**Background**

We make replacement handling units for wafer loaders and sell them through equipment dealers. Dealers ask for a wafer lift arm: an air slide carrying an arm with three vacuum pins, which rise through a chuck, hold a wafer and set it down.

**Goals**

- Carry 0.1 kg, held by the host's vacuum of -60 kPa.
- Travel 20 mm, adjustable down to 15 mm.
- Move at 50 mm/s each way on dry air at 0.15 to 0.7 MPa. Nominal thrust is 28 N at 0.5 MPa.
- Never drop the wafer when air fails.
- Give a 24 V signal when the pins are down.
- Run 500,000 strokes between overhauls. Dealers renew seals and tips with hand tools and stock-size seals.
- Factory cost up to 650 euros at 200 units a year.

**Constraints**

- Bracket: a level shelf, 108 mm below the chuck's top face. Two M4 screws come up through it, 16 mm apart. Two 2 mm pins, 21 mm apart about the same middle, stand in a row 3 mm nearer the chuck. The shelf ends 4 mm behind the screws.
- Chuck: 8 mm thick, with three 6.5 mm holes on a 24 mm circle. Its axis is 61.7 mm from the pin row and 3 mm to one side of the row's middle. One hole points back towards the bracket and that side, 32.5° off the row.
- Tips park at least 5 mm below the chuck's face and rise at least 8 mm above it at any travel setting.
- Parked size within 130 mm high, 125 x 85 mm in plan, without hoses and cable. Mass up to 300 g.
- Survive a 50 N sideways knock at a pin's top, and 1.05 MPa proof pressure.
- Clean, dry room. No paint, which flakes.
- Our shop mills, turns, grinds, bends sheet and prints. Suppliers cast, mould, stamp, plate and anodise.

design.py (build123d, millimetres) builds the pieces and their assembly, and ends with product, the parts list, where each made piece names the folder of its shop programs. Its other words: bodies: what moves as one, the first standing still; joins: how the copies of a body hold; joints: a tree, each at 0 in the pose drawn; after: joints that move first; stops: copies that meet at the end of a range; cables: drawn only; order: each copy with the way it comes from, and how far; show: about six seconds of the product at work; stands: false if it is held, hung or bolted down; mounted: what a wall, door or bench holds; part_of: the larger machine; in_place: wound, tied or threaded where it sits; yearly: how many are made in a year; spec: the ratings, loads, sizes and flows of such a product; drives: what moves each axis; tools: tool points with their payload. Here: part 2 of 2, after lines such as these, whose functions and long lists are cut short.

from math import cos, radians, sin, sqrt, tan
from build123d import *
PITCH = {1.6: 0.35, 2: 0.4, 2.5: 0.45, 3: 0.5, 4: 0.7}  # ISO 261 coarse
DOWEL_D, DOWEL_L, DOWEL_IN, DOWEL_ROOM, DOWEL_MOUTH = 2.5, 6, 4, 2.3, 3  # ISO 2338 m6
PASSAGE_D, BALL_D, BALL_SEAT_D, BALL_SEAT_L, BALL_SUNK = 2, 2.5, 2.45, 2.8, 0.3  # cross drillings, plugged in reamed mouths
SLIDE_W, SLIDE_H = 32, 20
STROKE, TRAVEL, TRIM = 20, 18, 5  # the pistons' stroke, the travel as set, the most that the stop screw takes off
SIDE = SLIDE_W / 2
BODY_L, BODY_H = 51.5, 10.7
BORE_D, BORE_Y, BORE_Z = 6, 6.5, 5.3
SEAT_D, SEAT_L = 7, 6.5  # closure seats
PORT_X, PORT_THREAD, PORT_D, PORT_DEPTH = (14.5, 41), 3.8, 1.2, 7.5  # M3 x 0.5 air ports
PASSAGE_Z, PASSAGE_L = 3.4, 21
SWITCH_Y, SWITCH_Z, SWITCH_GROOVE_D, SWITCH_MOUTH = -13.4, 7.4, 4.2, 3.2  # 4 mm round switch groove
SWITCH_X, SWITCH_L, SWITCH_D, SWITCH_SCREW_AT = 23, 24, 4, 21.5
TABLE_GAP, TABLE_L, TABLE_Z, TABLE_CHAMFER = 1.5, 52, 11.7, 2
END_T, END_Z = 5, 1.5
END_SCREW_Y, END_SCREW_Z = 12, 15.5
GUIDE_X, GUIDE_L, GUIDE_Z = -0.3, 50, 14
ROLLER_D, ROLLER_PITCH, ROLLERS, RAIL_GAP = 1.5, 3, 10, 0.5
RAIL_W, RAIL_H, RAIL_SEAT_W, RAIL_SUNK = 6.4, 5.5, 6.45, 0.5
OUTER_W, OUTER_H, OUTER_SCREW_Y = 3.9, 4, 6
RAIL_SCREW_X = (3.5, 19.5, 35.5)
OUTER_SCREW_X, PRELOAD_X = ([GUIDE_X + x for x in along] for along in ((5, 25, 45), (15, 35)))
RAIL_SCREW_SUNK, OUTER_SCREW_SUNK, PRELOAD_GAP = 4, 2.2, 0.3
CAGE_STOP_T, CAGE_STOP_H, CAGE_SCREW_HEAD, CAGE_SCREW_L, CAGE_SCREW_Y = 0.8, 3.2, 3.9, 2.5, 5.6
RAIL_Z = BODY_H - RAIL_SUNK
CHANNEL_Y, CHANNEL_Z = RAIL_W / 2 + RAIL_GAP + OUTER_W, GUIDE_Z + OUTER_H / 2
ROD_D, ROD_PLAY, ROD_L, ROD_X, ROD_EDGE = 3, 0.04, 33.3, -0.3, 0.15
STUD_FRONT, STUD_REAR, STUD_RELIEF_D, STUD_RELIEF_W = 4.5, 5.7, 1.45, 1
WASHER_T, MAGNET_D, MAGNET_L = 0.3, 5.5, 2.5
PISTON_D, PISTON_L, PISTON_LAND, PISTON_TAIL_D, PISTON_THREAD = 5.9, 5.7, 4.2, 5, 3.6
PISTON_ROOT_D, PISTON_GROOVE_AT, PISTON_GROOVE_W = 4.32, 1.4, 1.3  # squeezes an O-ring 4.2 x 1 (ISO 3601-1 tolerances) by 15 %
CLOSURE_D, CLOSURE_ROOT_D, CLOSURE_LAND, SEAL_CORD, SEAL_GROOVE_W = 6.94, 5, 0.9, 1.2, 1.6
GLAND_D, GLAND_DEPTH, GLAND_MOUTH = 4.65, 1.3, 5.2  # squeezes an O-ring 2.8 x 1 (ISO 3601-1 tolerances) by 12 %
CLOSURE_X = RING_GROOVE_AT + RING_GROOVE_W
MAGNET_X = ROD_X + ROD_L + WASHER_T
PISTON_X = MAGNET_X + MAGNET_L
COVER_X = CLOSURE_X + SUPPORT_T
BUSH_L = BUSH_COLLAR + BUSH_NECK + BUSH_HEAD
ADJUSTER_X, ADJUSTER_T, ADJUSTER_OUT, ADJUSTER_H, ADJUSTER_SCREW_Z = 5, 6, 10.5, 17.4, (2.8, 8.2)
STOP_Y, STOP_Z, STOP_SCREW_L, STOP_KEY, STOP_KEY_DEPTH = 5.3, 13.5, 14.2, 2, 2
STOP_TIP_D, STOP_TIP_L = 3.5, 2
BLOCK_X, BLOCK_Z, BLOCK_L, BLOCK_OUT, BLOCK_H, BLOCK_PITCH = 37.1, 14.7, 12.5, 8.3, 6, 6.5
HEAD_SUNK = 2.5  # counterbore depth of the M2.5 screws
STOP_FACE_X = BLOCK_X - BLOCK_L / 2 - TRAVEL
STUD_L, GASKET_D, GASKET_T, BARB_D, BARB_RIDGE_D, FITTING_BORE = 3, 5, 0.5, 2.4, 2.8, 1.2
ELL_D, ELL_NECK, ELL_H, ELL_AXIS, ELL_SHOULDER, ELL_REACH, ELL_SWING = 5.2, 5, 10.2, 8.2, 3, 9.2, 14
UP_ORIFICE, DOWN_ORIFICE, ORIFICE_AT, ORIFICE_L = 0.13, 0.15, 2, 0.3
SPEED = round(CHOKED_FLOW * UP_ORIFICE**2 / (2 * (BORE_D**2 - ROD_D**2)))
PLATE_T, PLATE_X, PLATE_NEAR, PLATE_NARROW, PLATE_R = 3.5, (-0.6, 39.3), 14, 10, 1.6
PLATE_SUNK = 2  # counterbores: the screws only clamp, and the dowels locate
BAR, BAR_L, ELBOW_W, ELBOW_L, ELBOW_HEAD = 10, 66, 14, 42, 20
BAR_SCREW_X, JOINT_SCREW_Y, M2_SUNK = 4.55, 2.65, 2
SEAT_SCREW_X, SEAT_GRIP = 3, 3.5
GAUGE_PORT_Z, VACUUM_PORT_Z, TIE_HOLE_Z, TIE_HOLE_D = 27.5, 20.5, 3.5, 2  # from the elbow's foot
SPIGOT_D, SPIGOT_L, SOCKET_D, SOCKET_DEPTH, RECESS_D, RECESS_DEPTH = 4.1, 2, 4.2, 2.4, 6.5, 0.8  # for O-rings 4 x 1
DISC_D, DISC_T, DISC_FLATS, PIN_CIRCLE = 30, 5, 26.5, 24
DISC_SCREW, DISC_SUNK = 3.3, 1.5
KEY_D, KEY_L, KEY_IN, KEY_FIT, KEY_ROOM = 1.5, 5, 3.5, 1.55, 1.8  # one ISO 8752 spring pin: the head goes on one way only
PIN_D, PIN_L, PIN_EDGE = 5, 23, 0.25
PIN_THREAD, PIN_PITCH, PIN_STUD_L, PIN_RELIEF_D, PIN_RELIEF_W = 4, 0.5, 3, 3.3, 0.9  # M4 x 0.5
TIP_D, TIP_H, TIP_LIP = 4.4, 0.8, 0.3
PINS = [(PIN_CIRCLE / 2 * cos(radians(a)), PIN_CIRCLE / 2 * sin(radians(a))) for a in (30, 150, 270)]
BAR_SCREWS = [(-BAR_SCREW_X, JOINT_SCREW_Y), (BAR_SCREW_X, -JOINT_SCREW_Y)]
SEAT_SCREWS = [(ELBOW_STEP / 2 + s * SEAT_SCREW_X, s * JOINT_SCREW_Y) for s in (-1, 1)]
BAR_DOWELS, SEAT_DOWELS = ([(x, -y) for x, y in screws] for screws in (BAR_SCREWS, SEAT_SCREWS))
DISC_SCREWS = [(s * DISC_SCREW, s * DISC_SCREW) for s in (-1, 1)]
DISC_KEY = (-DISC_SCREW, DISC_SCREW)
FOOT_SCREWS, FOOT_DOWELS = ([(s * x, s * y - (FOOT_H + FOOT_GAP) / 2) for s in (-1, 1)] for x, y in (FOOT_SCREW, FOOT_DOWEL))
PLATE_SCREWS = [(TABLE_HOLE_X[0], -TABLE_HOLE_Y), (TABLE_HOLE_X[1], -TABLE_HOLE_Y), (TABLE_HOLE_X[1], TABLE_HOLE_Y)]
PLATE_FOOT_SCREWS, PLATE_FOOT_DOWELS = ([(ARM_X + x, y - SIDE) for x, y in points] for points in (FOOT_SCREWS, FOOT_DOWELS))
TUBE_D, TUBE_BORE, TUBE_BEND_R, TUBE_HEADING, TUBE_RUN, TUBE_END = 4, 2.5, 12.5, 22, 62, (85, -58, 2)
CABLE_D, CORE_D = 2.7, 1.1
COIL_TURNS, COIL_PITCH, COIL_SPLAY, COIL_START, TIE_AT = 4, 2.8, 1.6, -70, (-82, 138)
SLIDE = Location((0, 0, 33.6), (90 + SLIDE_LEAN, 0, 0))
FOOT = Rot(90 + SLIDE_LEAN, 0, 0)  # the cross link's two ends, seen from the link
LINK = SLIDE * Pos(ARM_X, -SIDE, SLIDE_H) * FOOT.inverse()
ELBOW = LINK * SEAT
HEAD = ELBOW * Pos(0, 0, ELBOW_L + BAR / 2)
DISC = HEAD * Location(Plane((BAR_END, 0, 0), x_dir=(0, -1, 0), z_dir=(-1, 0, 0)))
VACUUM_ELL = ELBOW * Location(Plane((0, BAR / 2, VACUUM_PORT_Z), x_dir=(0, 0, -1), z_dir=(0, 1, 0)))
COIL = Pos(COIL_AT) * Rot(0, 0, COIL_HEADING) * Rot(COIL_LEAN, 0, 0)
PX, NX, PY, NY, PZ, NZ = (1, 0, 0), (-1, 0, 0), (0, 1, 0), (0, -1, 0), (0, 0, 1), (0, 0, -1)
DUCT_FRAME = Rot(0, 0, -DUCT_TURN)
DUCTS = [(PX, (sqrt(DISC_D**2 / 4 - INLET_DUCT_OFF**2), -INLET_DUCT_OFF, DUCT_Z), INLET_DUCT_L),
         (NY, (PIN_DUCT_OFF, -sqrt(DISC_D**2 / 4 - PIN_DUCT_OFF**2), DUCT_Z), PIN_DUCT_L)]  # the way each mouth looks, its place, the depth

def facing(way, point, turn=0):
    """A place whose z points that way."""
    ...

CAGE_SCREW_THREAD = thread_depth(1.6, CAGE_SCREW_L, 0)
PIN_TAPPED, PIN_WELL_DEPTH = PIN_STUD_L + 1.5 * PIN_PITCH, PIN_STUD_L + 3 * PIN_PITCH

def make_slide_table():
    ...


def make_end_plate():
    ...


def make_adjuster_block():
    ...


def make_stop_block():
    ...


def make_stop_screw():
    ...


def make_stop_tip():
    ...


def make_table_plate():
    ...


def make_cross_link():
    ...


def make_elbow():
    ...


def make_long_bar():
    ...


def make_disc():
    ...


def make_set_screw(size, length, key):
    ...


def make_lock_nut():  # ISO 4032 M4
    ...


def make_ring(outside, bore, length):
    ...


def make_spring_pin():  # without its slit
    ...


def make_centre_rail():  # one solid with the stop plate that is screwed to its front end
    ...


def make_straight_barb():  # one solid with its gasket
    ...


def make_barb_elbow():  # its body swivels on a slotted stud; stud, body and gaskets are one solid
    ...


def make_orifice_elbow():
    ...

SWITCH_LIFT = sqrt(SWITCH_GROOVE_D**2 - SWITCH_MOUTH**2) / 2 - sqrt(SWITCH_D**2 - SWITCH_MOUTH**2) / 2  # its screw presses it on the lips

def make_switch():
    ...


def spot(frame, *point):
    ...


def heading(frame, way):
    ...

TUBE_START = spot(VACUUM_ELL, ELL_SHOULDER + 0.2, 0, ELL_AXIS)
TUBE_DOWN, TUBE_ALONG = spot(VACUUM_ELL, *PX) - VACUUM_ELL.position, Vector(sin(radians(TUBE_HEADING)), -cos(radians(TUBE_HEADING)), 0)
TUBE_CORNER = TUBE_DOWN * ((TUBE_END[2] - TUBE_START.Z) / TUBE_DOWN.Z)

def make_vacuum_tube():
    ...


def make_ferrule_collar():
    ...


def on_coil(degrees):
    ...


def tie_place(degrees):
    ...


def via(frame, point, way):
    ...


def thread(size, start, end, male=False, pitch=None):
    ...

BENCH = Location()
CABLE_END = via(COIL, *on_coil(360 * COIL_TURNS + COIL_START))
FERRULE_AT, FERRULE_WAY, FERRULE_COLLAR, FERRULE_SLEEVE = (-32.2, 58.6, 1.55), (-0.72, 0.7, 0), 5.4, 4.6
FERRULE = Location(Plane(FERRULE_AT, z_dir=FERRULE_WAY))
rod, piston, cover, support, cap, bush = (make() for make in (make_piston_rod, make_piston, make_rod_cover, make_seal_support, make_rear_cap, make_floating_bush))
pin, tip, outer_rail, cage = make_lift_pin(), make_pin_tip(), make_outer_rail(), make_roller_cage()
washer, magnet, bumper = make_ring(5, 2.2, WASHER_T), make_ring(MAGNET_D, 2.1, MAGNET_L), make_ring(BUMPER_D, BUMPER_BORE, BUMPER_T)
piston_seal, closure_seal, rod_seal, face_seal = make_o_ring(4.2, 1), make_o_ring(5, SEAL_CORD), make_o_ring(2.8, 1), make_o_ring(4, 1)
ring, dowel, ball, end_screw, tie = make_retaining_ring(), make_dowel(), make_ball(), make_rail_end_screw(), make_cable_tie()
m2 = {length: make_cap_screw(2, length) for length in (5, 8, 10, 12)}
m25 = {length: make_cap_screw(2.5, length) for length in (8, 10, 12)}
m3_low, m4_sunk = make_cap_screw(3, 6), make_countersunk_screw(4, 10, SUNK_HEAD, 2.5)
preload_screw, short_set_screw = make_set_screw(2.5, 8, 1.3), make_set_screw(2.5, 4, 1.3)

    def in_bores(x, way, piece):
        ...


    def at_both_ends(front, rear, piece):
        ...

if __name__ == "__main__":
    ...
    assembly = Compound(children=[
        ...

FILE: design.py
        *[ELBOW * facing(NZ, (x, y, DOWEL_IN)) * dowel for x, y in SEAT_DOWELS],  # Dowel
        *[ELBOW * Pos(x, y, ELBOW_L - DOWEL_IN) * dowel for x, y in BAR_DOWELS],  # Dowel
        *[LINK * FOOT * Pos(x, y, -DOWEL_IN) * dowel for x, y in FOOT_DOWELS],  # Dowel
        *[SLIDE * Pos(x, BALL_D / 2 + BALL_SUNK - SIDE, PASSAGE_Z) * ball for x in PORT_X],  # Ball plug
        *[DISC * DUCT_FRAME * facing(way, mouth) * Pos(0, 0, -BALL_D / 2 - BALL_SUNK) * ball for way, mouth, _ in DUCTS],  # Ball plug
        *in_bores(ROD_X, PX, rod),  # Piston rod
        *in_bores(MAGNET_X - WASHER_T, PX, washer),  # Magnet washer
        *in_bores(MAGNET_X, PX, magnet),  # Ring magnet
        *in_bores(PISTON_X, PX, piston),  # Piston
        *in_bores(PISTON_X + PISTON_GROOVE_AT + PISTON_GROOVE_W / 2, PX, piston_seal),  # Piston seal
        *in_bores(ROD_X + ROD_L, NX, bumper),  # Bumper
        *in_bores(PISTON_X + PISTON_L, PX, bumper),  # Bumper
        *in_bores(COVER_X, PX, cover),  # Rod cover
        *in_bores(COVER_X + GLAND_DEPTH / 2, PX, rod_seal),  # Rod seal
        *in_bores(CLOSURE_X, PX, support),  # Seal support
        *in_bores(BODY_L - CLOSURE_X, NX, cap),  # Rear cap
        *at_both_ends(*[SEAT_L - CLOSURE_LAND - SEAL_GROOVE_W / 2] * 2, closure_seal),  # Closure seal
        *at_both_ends(*[CLOSURE_X - 0.45] * 2, ring),  # Retaining ring
        *in_bores(ROD_X, NX, bush),  # Floating bush
        SLIDE * Pos(GUIDE_X, 0, GUIDE_Z) * make_centre_rail(),  # Centre rail-1
        *[SLIDE * Location((GUIDE_X, 0, GUIDE_Z), (turn, 0, 0)) * outer_rail for turn in (0, 180)],  # Outer rail
        *[SLIDE * Pos(GUIDE_X + GUIDE_L / 2, s * (RAIL_W + RAIL_GAP) / 2, GUIDE_Z) * cage for s in (1, -1)],  # Roller cage
        *[SLIDE * facing(way, (GUIDE_X + x, s * CAGE_SCREW_Y, GUIDE_Z)) * end_screw for way, x in ((NX, 0), (PX, GUIDE_L)) for s in (1, -1)],  # Rail end screw
        *[SLIDE * facing(NZ, (x, 0, RAIL_SCREW_SUNK)) * m2[10] for x in RAIL_SCREW_X],  # Centre rail screw
        SLIDE * make_slide_table(),  # Slide table-1
        *[SLIDE * Pos(x, s * OUTER_SCREW_Y, SLIDE_H - OUTER_SCREW_SUNK) * m2[5] for s in (1, -1) for x in OUTER_SCREW_X],  # Outer rail screw
        *[SLIDE * facing(NY, (x, -CHANNEL_Y - 8, GUIDE_Z)) * preload_screw for x in PRELOAD_X],  # Preload screw
        SLIDE * Pos(-TABLE_GAP, 0, 0) * make_end_plate(),  # End plate-1
        *[SLIDE * facing(NX, (HEAD_SUNK - END_T - TABLE_GAP, s * END_SCREW_Y, END_SCREW_Z)) * m25[8] for s in (-1, 1)],  # End plate screw
        SLIDE * Pos(BLOCK_X, SIDE, BLOCK_Z) * make_stop_block(),  # Stop block-1
        *[SLIDE * facing(PY, (BLOCK_X + s * BLOCK_PITCH / 2, SIDE + BLOCK_OUT - HEAD_SUNK, BLOCK_Z)) * m25[10] for s in (-1, 1)],  # Stop block screw
        SLIDE * Pos(ADJUSTER_X, SIDE, 0) * make_adjuster_block(),  # Adjuster block-1
        *[SLIDE * facing(PY, (ADJUSTER_X, SIDE + ADJUSTER_OUT - HEAD_SUNK, z)) * m25[12] for z in ADJUSTER_SCREW_Z],  # Adjuster screw
        SLIDE * facing(NX, (STOP_FACE_X - STOP_TIP_L, SIDE + STOP_Y, STOP_Z)) * make_stop_screw(),  # Stop screw-1
        SLIDE * facing(PX, (STOP_FACE_X - STOP_TIP_L, SIDE + STOP_Y, STOP_Z)) * make_stop_tip(),  # Stop tip-1
        SLIDE * facing(NX, (ADJUSTER_X - ADJUSTER_T / 2, SIDE + STOP_Y, STOP_Z), 15) * make_lock_nut(),  # Lock nut-1
        SLIDE * facing(PY, (PORT_X[0], SIDE, BORE_Z)) * make_straight_barb(),  # Straight barb-1
        SLIDE * facing(PY, (PORT_X[1], SIDE, BORE_Z), 180 + ELL_SWING) * make_orifice_elbow(),  # Orifice elbow-1
        SLIDE * Pos(SWITCH_X, SWITCH_Y - SWITCH_LIFT, SWITCH_Z) * make_switch(),  # Switch-1
        SLIDE * facing(NY, (SWITCH_X + SWITCH_SCREW_AT, SWITCH_Y + sqrt(SWITCH_GROOVE_D**2 - 1.9**2) / 2 - 4, SWITCH_Z)) * short_set_screw,  # Switch screw-1
        SLIDE * Pos(0, 0, SLIDE_H) * make_table_plate(),  # Table plate-1
        *[SLIDE * Pos(x, y, SLIDE_H + PLATE_T - PLATE_SUNK) * m3_low for x, y in PLATE_SCREWS + PLATE_FOOT_SCREWS],  # Plate screw
        LINK * make_cross_link(),  # Cross link-1
        ELBOW * make_elbow(),  # Elbow-1
        *[ELBOW * facing(NZ, (x, y, -SEAT_GRIP)) * m2[8] for x, y in SEAT_SCREWS],  # Elbow screw
        ELBOW * facing(NY, (0, -BAR / 2, GAUGE_PORT_Z)) * short_set_screw,  # Port plug-1
        ELBOW * facing(NY, (0, -BAR / 2 - 1, VACUUM_PORT_Z)) * short_set_screw,  # Port plug-2
        VACUUM_ELL * make_barb_elbow(),  # Barb elbow-1
        Pos(TUBE_START) * make_vacuum_tube(),  # Vacuum tube-1
        HEAD * make_long_bar(),  # Long bar-1
        *[HEAD * Pos(x, y, BAR / 2 - M2_SUNK) * m2[12] for x, y in BAR_SCREWS],  # Bar screw
        HEAD * facing(PX, (ELBOW_W / 2, 0, 0)) * make_set_screw(2, 3, 0.9),  # Bar plug-1
        ELBOW * Pos(0, 0, ELBOW_L + RECESS_DEPTH / 2) * face_seal,  # Face seal-1
        DISC * Pos(0, 0, -RECESS_DEPTH / 2) * face_seal,  # Face seal-2
        DISC * Pos(*DISC_KEY, -KEY_IN) * make_spring_pin(),  # Key pin-1
        DISC * make_disc(),  # Disc-1
        *[DISC * Pos(u, v, DISC_T - DISC_SUNK) * m2[8] for u, v in DISC_SCREWS],  # Disc screw
        *[DISC * Pos(u, v, DISC_T) * pin for u, v in PINS],  # Lift pin
        *[DISC * Pos(u, v, DISC_T + PIN_L) * tip for u, v in PINS],  # Pin tip
        *[tie_place(degrees) * tie for degrees in TIE_AT],  # Cable tie
        FERRULE * make_ferrule_collar(),  # Ferrule collar-1
        FERRULE * Pos(0, 0, FERRULE_COLLAR) * make_ring(CORE_D + 0.3, CORE_D, FERRULE_SLEEVE),  # Ferrule sleeve-1
    ])


def copies(name, *numbers):
    return [f"{name}-{n}" for n in numbers]


def pair(name):
    return copies(name, 1, 2)


def made(folder, material, finish, **more):
    return {"folder": folder, "material": material, "finish": finish, **more}


def bought(name, material, finish, **more):
    return {"bought": name, "material": material, "finish": finish, **more}


def put(names, frame, way, travel):
    return {"put": [names] if isinstance(names, str) else names, "from": heading(frame, way), "travel": travel}


ALUMINIUM, STAINLESS, BRASS = "aluminium 6061-T6", "stainless steel 303", "brass C360"
CLEAR_ANODISED, BLACK_ANODISED = "aluminium", "#262624 anodised"
ROLLER_WAY = "crossed-roller linear slide way, 1.5 mm rollers, 50 long"
FERRULE_NAME = "insulated wire-end ferrule 0.5 mm2"
FITTING_THREAD = [thread(3, (0, 0, 0), (0, 0, -STUD_L), True)]
SCREW_IN, SCREW_OUT = (360 * mm / PITCH[4] for mm in (TRAVEL + TRIM - STROKE, STROKE - TRAVEL))  # degrees of the stop screw
ON_STOP_THREAD = {"type": "screw", "at": list(spot(SLIDE, ADJUSTER_X, SIDE + STOP_Y, STOP_Z)), "axis": list(NX), "pitch": PITCH[4],
                  "holds_by": ["Lock nut-1", "Adjuster block-1"]}
ON_GUIDE = {"type": "slide", "on": "frame", "at": list(spot(SLIDE, BODY_L / 2, 0, GUIDE_Z)), "axis": list(NX)}
CAGES = ("near cage", "far cage")
TOOL_POINT = list(spot(DISC, 0, 0, DISC_T + PIN_L + TIP_H))

product = {
    "name": "Wafer loader lift arm",
    "yearly": 200,
    "part_of": "wafer loader",
    "stands": False,
    "mounted": ["Base block-1"],
    "pieces": {
        "Slide body": made("slide_body", ALUMINIUM, CLEAR_ANODISED),
        "Slide table": made("slide_table", ALUMINIUM, CLEAR_ANODISED),
        "End plate": made("end_plate", ALUMINIUM, CLEAR_ANODISED),
        "Adjuster block": made("adjuster_block", ALUMINIUM, CLEAR_ANODISED, threads=[thread(4, (-ADJUSTER_T / 2, STOP_Y, STOP_Z), (ADJUSTER_T / 2, STOP_Y, STOP_Z))]),
        "Stop block": made("stop_block", ALUMINIUM, CLEAR_ANODISED),
        "Stop screw": made("stop_screw", STAINLESS, "stainless steel", threads=[thread(4, (0, 0, 0), (0, 0, STOP_SCREW_L), True)]),
        "Stop tip": made("stop_tip", "TPU", "#d2be48 plastic"),
        "Piston rod": made("piston_rod", STAINLESS, "stainless steel", threads=[thread(2, (0, 0, -STUD_FRONT), (0, 0, -STUD_RELIEF_W), True),
                                                                                 thread(2, (0, 0, ROD_L + STUD_RELIEF_W), (0, 0, ROD_L + STUD_REAR), True)]),
        "Piston": made("piston", BRASS, "brass", threads=[thread(2, (0, 0, 0), (0, 0, PISTON_THREAD))]),
        "Rod cover": made("rod_cover", BRASS, "brass"),
        "Seal support": made("seal_support", BRASS, "brass"),
        "Rear cap": made("rear_cap", ALUMINIUM, CLEAR_ANODISED),
        "Floating bush": made("floating_bush", STAINLESS, "stainless steel", threads=[thread(2, (0, 0, 0), (0, 0, BUSH_L))]),
        "Base block": made("base_block", ALUMINIUM, BLACK_ANODISED),
        "Table plate": made("table_plate", ALUMINIUM, BLACK_ANODISED),
        "Cross link": made("cross_link", ALUMINIUM, "#38322c anodised"),
        "Elbow": made("elbow", ALUMINIUM, BLACK_ANODISED),
        "Long bar": made("long_bar", ALUMINIUM, BLACK_ANODISED),
        "Disc": made("disc", ALUMINIUM, BLACK_ANODISED, threads=[thread(PIN_THREAD, (u, v, DISC_T), (u, v, DISC_T - PIN_TAPPED), pitch=PIN_PITCH) for u, v in PINS]),
        "Lift pin": made("lift_pin", STAINLESS, "stainless steel", threads=[thread(PIN_THREAD, (0, 0, -PIN_STUD_L), (0, 0, -PIN_RELIEF_W), True, PIN_PITCH)]),
        "Pin tip": made("pin_tip", "silicone", "#b8402e rubber"),
        "Centre rail": bought(ROLLER_WAY, "bearing steel 100Cr6", "steel", grams=13,
                              threads=[thread(2, (x - GUIDE_X, 0, RAIL_Z - GUIDE_Z), (x - GUIDE_X, 0, RAIL_Z + RAIL_H - GUIDE_Z)) for x in RAIL_SCREW_X]),
        "Outer rail": bought(ROLLER_WAY, "bearing steel 100Cr6", "steel", grams=5.6,
                             threads=[thread(2, (x - GUIDE_X, OUTER_SCREW_Y, -OUTER_H / 2), (x - GUIDE_X, OUTER_SCREW_Y, OUTER_H / 2)) for x in OUTER_SCREW_X]
                             + [thread(1.6, (x, CAGE_SCREW_Y, 0), (x + s * CAGE_SCREW_THREAD, CAGE_SCREW_Y, 0)) for x, s in ((0, 1), (GUIDE_L, -1))]),
        "Roller cage": bought(ROLLER_WAY, "bearing steel 100Cr6", "steel", grams=0.4),
        "Rail end screw": bought("flat-headed end screw M1.6 x 2.5 for roller way rails", "stainless steel 304", "stainless steel", threads=[thread(1.6, (0, 0, 0), (0, 0, -CAGE_SCREW_L), True)]),
        "Ring magnet": bought("bonded NdFeB ring magnet 5.5 x 2.1 x 2.5", "magnet", "dark grey plastic", grams=0.3),
        "Magnet washer": {"bought": "ISO7089 M2"},
        "Bumper": bought("polyurethane bumper washer 5 x 2.5 x 2", "TPU", "#d2be48 plastic"),
        # The sliding seals are soft and greased, and run on polished faces: about 2 N of drag in all, 5 N after standing; 0.15 MPa leaves 6 N over the load.
        "Piston seal": {"bought": "ORING 4.2x1", "material": "rubber NBR", "grade": "50 Shore A"},
        "Rod seal": {"bought": "ORING 2.8x1", "material": "rubber NBR", "grade": "50 Shore A"},
        "Closure seal": {"bought": "ORING 5x1.2", "material": "rubber NBR"},
        "Face seal": {"bought": "ORING 4x1", "material": "rubber FKM"},
        "Retaining ring": bought("ANSI B27.7 3BM1-8 internal retaining ring (circlip) for an 8 mm bore, 0.4 thick", "stainless spring steel 301", "stainless steel", flexible=True),
        "Ball plug": {"bought": "BALL 2.5"},
        "Dowel": {"bought": "ISO2338 2.5x6"},
        "Key pin": bought("ISO 8752 spring pin 1.5 x 5", "stainless spring steel 301", "stainless steel"),
        "Plate screw": bought("DIN 7984 M3x6 low-head socket screw", "stainless steel 304", "stainless steel", threads=[thread(3, (0, 0, 0), (0, 0, -6), True)]),
        "Base screw": bought("DIN 7991 M4x10 countersunk socket screw", "stainless steel 304", "stainless steel", threads=[thread(4, (0, 0, -1.8), (0, 0, -10), True)]),
        **{name: {"bought": size, "finish": "stainless steel"} for name, size in {
            "Centre rail screw": "ISO4762 M2x10", "Outer rail screw": "ISO4762 M2x5", "Elbow screw": "ISO4762 M2x8", "Disc screw": "ISO4762 M2x8",
            "Bar screw": "ISO4762 M2x12", "End plate screw": "ISO4762 M2.5x8", "Stop block screw": "ISO4762 M2.5x10", "Adjuster screw": "ISO4762 M2.5x12",
            "Preload screw": "ISO4026 M2.5x8", "Switch screw": "ISO4026 M2.5x4", "Port plug": "ISO4026 M2.5x4",
            "Bar plug": "ISO4026 M2x3", "Lock nut": "ISO4032 M4"}.items()},
        "Straight barb": bought(f"miniature barb fitting M3 for 4 x 2.5 tube, with gasket and {UP_ORIFICE} mm orifice", BRASS, "nickel", grams=0.7, threads=FITTING_THREAD),
        "Orifice elbow": bought(f"miniature swivel barb elbow M3 for 4 x 2.5 tube, with gaskets and {DOWN_ORIFICE} mm orifice", BRASS, "nickel", grams=1.8, threads=FITTING_THREAD),
        "Barb elbow": bought("miniature swivel barb elbow M3 for 4 x 2.5 tube, with gaskets", BRASS, "nickel", grams=1.8, threads=FITTING_THREAD),
        "Vacuum tube": bought("polyurethane tube 4 x 2.5", "TPU", "#b3a877 plastic", tube=TUBE_D),
        "Switch": bought("two-wire magnetic cylinder switch 10-28 V DC 40 mA for a 4 mm round groove, with lead", "PBT-GF30", "dark grey plastic", grams=0.6,
                         threads=[thread(2.5, (SWITCH_SCREW_AT, -2.4, 0), (SWITCH_SCREW_AT, 1.5, 0))]),
        "Cable tie": bought("nylon cable tie 2.5 mm", "PA6", "#d8d4bc plastic"),
        "Ferrule collar": bought(FERRULE_NAME, "PP", "#e0502c plastic"),
        "Ferrule sleeve": bought(FERRULE_NAME, "copper", "tin"),
    },
    "bodies": {
        "frame": ["Base block-1", "Slide body-1"],
        "stop screw": ["Stop screw-1", "Stop tip-1"],
        "lock nut": ["Lock nut-1"],
        **{cage: [copy] for cage, copy in zip(CAGES, pair("Roller cage"))},
        "arm": ["Slide table-1", "End plate-1", "Stop block-1", "Table plate-1", "Cross link-1", "Elbow-1", "Long bar-1", "Disc-1", "Bar plug-1",
                "Barb elbow-1", "Vacuum tube-1", "Key pin-1", *copies("Dowel", *range(3, 11)), *copies("Outer rail screw", *range(1, 7)),
                *copies("Rail end screw", 1, 2, 3, 4), *copies("Ball plug", 3, 4),
                *copies("Plate screw", *range(1, 6)), *copies("Lift pin", 1, 2, 3), *copies("Pin tip", 1, 2, 3),
                *(copy for name in ("Piston rod", "Magnet washer", "Ring magnet", "Piston", "Piston seal", "Bumper", "Floating bush", "Outer rail",
                                    "Preload screw", "End plate screw", "Stop block screw", "Elbow screw", "Port plug", "Bar screw", "Face seal",
                                    "Disc screw") for copy in pair(name))],
    },
    # Pistons, bushes and fixing screws are set in medium threadlocker, and the lift pins and three screw plugs in thread sealant; neither is listed
    "joins": [
        *([dowel, host, "press"] for host, numbers in (("Slide body-1", (1, 2)), ("Slide table-1", (3, 4)), ("Elbow-1", (5, 6, 7, 8)), ("Cross link-1", (9, 10)))
          for dowel in copies("Dowel", *numbers)),
        ["Key pin-1", "Long bar-1", "press"],
        *([ball, "Slide body-1", "press"] for ball in pair("Ball plug")),
        *([ball, "Disc-1", "press"] for ball in copies("Ball plug", 3, 4)),
        *([f"Retaining ring-{n}", "Slide body-1", "snap"] for n in range(1, 5)),
        *([f"Bumper-{n}", f"Piston rod-{n}", "press"] for n in (1, 2)),
        *([f"Bumper-{n + 2}", f"Rear cap-{n}", "press"] for n in (1, 2)),
        *([f"Pin tip-{n}", f"Lift pin-{n}", "press"] for n in (1, 2, 3)),
        ["Stop tip-1", "Stop screw-1", "press"],
        ["Vacuum tube-1", "Barb elbow-1", "press"],
    ],
    "joints": [
        {"name": "lift", "moves": "arm", "range": [0, STROKE], "after": {"stroke setting": SCREW_OUT, **dict.fromkeys(CAGES, STROKE / 2)}, **ON_GUIDE},
        # The cages roll along at half the table's travel.
        *({"name": cage, "moves": cage, "range": [0, STROKE / 2], **ON_GUIDE} for cage in CAGES),
        # These two are a setting, made with key and spanner: it trims the travel to between 15 and 20.
        {"name": "stroke setting", "on": "frame", "moves": "stop screw", "range": [-SCREW_IN, SCREW_OUT], "after": {"stroke lock": SCREW_IN}, **ON_STOP_THREAD},
        {"name": "stroke lock", "on": "stop screw", "moves": "lock nut", "range": [0, SCREW_IN], **ON_STOP_THREAD},
    ],
    "stops": [{"joint": "lift", "at": 0, "between": ["Piston-1", "Bumper-3"]}, {"joint": "lift", "at": STROKE, "between": ["Stop block-1", "Stop tip-1"]},
              {"joint": "stroke lock", "at": 0, "between": ["Lock nut-1", "Adjuster block-1"]}],
    # Two 6 mm pistons give 28 N out and 21 N back at 0.5 MPa, and 39 N out at 0.7 MPa.
    # At the top stop a 200 mm wafer then pulls about 1 N on the tips and a rigid full payload 1.8 N, against 2 N of suction.
    "drives": [{"joint": "lift", "by": ["Slide body-1", "Piston-1"], "rated": 28, "peak": 39, "speed": SPEED}],
    "tools": [{"on": "Disc-1", "at": TOOL_POINT, "payload_kg": 0.1}],
    # Supplies, all from the host:
    #   air, 0.15 to 0.7 MPa, dry and filtered to 5 microns, from a spring-return 5/2 valve: the orifice elbow extends, the straight barb retracts;
    #   vacuum, -60 kPa, from its own valve through the 4 x 2.5 tube to the three pins;
    #   24 V DC, 10 mA: the switch (pins down) lies in series with a controller input, brown to plus and blue to the input.
    # The host's stop button drops that valve, which lowers the pins, and keeps the vacuum on. Without air the arm stays or sinks slowly; it cannot drop.
    "cables": [
        {"d": CABLE_D, "finish": "#a09c8c plastic", "through": [
            via(SLIDE, (SWITCH_X, SWITCH_Y - SWITCH_LIFT, SWITCH_Z), NX), via(SLIDE, (10, -SIDE - 2, SWITCH_Z), NX),
            via(SLIDE, (1.5, -SIDE - 2, -1.5), NZ), via(BENCH, (2.8, 25, 13), PY),
            *(via(COIL, *on_coil(degrees)) for degrees in range(COIL_START, 360 * COIL_TURNS + COIL_START + 1, 45))]},
        {"d": CORE_D, "finish": "#7a4a2c plastic", "through": [CABLE_END, via(FERRULE, (0, 0, 0), PZ), via(FERRULE, (0, 0, FERRULE_COLLAR + FERRULE_SLEEVE), PZ)]},
        {"d": CORE_D, "finish": "#33506e plastic", "through": [CABLE_END, via(BENCH, (-38.7, 57.6, 0.6), (-0.8, 0.6, 0))]},
    ],
    "order": [
        {"put": ["Slide body-1"]},
        put(pair("Ball plug"), SLIDE, NY, 5),
        put(pair("Dowel"), SLIDE, NZ, 6),
        *(step for n in (1, 2) for step in (
            {"group": f"rod cover {n}", "steps": [
                {"put": [f"Rod cover-{n}"]}, put(f"Closure seal-{n}", SLIDE, PX, 10), put(f"Rod seal-{n}", SLIDE, NX, 4)]},
            put(f"@rod cover {n}", SLIDE, NX, 20))),
        put(pair("Seal support"), SLIDE, NX, 10),
        put(pair("Retaining ring"), SLIDE, NX, 10),  # the glands are shut before the rods enter them, each behind a fitting thimble on its stud
        *(step for n in (1, 2) for step in (
            {"group": f"piston {n}", "steps": [
                {"put": [f"Piston rod-{n}"]}, put(f"Bumper-{n}", SLIDE, PX, 10), put(f"Magnet washer-{n}", SLIDE, PX, 10),
                put(f"Ring magnet-{n}", SLIDE, PX, 10), put(f"Piston-{n}", SLIDE, PX, 10), put(f"Piston seal-{n}", SLIDE, PX, 8)]},
            put(f"@piston {n}", SLIDE, PX, 60))),
        put(pair("Floating bush"), SLIDE, NX, 8),  # tightened against a driver in the piston's slot, while the rear is still open
        *(step for n in (1, 2) for step in (
            {"group": f"rear cap {n}", "steps": [
                {"put": [f"Rear cap-{n}"]}, put(f"Closure seal-{n + 2}", SLIDE, NX, 8), put(f"Bumper-{n + 2}", SLIDE, NX, 4)]},
            put(f"@rear cap {n}", SLIDE, PX, 14))),
        put(copies("Retaining ring", 3, 4), SLIDE, PX, 5),
        put("Centre rail-1", SLIDE, PZ, 10),
        put(copies("Centre rail screw", 1, 2, 3), SLIDE, NZ, 16),
        {"group": "table", "steps": [  # one rail is tightened against its wall, the other left snug and backed off
            {"put": ["Slide table-1"]}, put(pair("Outer rail"), SLIDE, NZ, 8), put(copies("Outer rail screw", *range(1, 7)), SLIDE, PZ, 10),
            put(pair("Rail end screw"), SLIDE, NX, 6)]},
        put("@table", SLIDE, PZ, 10),  # it lies on the centre rail until the cages are fed in from the rear
        put(pair("Roller cage"), SLIDE, PX, 45),
        put(copies("Rail end screw", 3, 4), SLIDE, PX, 6),
        put(pair("Preload screw"), SLIDE, NY, 10),  # set before the screws of the rail that they push are tightened
        put(copies("Dowel", 3, 4), SLIDE, PZ, 6),
        put("End plate-1", SLIDE, PZ, 22),
        put(pair("End plate screw"), SLIDE, NX, 12),
        put("Stop block-1", SLIDE, PY, 10),
        put(pair("Stop block screw"), SLIDE, PY, 15),
        {"group": "adjuster", "steps": [
            {"put": ["Adjuster block-1"]}, put("Stop screw-1", SLIDE, NX, 12), put("Stop tip-1", SLIDE, PX, 5), put("Lock nut-1", SLIDE, NX, 8)]},
        put("@adjuster", SLIDE, PY, 12),
        put(pair("Adjuster screw"), SLIDE, PY, 16),
        put(["Straight barb-1", "Orifice elbow-1"], SLIDE, PY, 12),
        put("Switch-1", SLIDE, PX, 32),
        put("Switch screw-1", SLIDE, NY, 6),
        put("Base block-1", SLIDE, NZ, 10),
        put(pair("Base screw"), SLIDE, NZ, 14),
        put("Table plate-1", SLIDE, PZ, 8),
        put(copies("Plate screw", 1, 2, 3), SLIDE, PZ, 10),
        {"group": "link", "steps": [{"put": ["Cross link-1"]}, put(copies("Dowel", 9, 10), SLIDE, PZ, 6)]},
        {"put": ["@link"], "path": [heading(SLIDE, (0, 0, -3)), heading(SLIDE, (0, -20, 0))]},
        put(copies("Plate screw", 4, 5), SLIDE, PZ, 10),
        {"group": "pin head", "steps": [
            {"put": ["Disc-1"]}, *(put(f"Ball plug-{n}", DISC * DUCT_FRAME, way, 5) for n, (way, _, _) in enumerate(DUCTS, 3)),
            put(copies("Lift pin", 1, 2, 3), DISC, PZ, 6), put(copies("Pin tip", 1, 2, 3), DISC, PZ, 5), put("Face seal-2", DISC, NZ, 4)]},
        {"group": "upper arm", "steps": [
            {"put": ["Elbow-1"]}, put(copies("Dowel", 5, 6), ELBOW, NZ, 6), put(copies("Dowel", 7, 8), ELBOW, PZ, 6),
            put(pair("Port plug"), ELBOW, NY, 6), put("Barb elbow-1", ELBOW, PY, 6), put("Face seal-1", ELBOW, PZ, 4),
            put("Long bar-1", HEAD, PZ, 6), put(pair("Bar screw"), HEAD, PZ, 16), put("Bar plug-1", HEAD, PX, 5),
            put("Key pin-1", DISC, PZ, 6), put("@pin head", DISC, PZ, 6), put(pair("Disc screw"), DISC, PZ, 36)]},
        put("@upper arm", ELBOW, PZ, 10),
        put(pair("Elbow screw"), ELBOW, NZ, 14),
        put("Vacuum tube-1", ELBOW, NZ, 10),
        {"put": pair("Cable tie"), "in_place": "tied"},
        put(["Ferrule collar-1", "Ferrule sleeve-1"], FERRULE, PZ, 12),
    ],
    "show": [{"move": {"lift": lift, **dict.fromkeys(CAGES, lift / 2)}, "seconds": seconds} for lift, seconds in ((TRAVEL, 1.5), (TRAVEL, 0.5), (0, 1.5), (TRAVEL, 1.25), (0, 1.25))],
    "spec": {
        "grams": 240,
        "volts": 24,
        "work": [{"drive": "lift", "by": "fluid", "out": "lift", "travel": STROKE, "newtons": 2.4, "rated": 28}],
        # The payload, a knock from the side on one pin, and the proof pressure
        "loads": [{"on": "Disc-1", "newtons": 1, "way": list(PX), "at": TOOL_POINT},
                  {"on": "Lift pin-1", "newtons": 50, "way": heading(DISC, NX), "at": list(spot(DISC, *PINS[0], DISC_T + PIN_L))}, {"in": "Slide body-1", "bar": 10.5}],
        "mates": [["Base block-1", "M4"]],
        "flows": [
            *({"of": "air", "bar": 7, "in": list(spot(SLIDE, x, SIDE + 1, BORE_Z)), "out": list(spot(SLIDE, x, -BORE_Y, PASSAGE_Z - 0.4)), "bore": 1} for x in PORT_X),
            *({"of": "air", "bar": 0.6, "in": list(TUBE_START + TUBE_CORNER + TUBE_ALONG * TUBE_RUN), "out": list(spot(DISC, u, v, DISC_T + PIN_L - 1)), "bore": 1} for u, v in PINS)],
    },
}
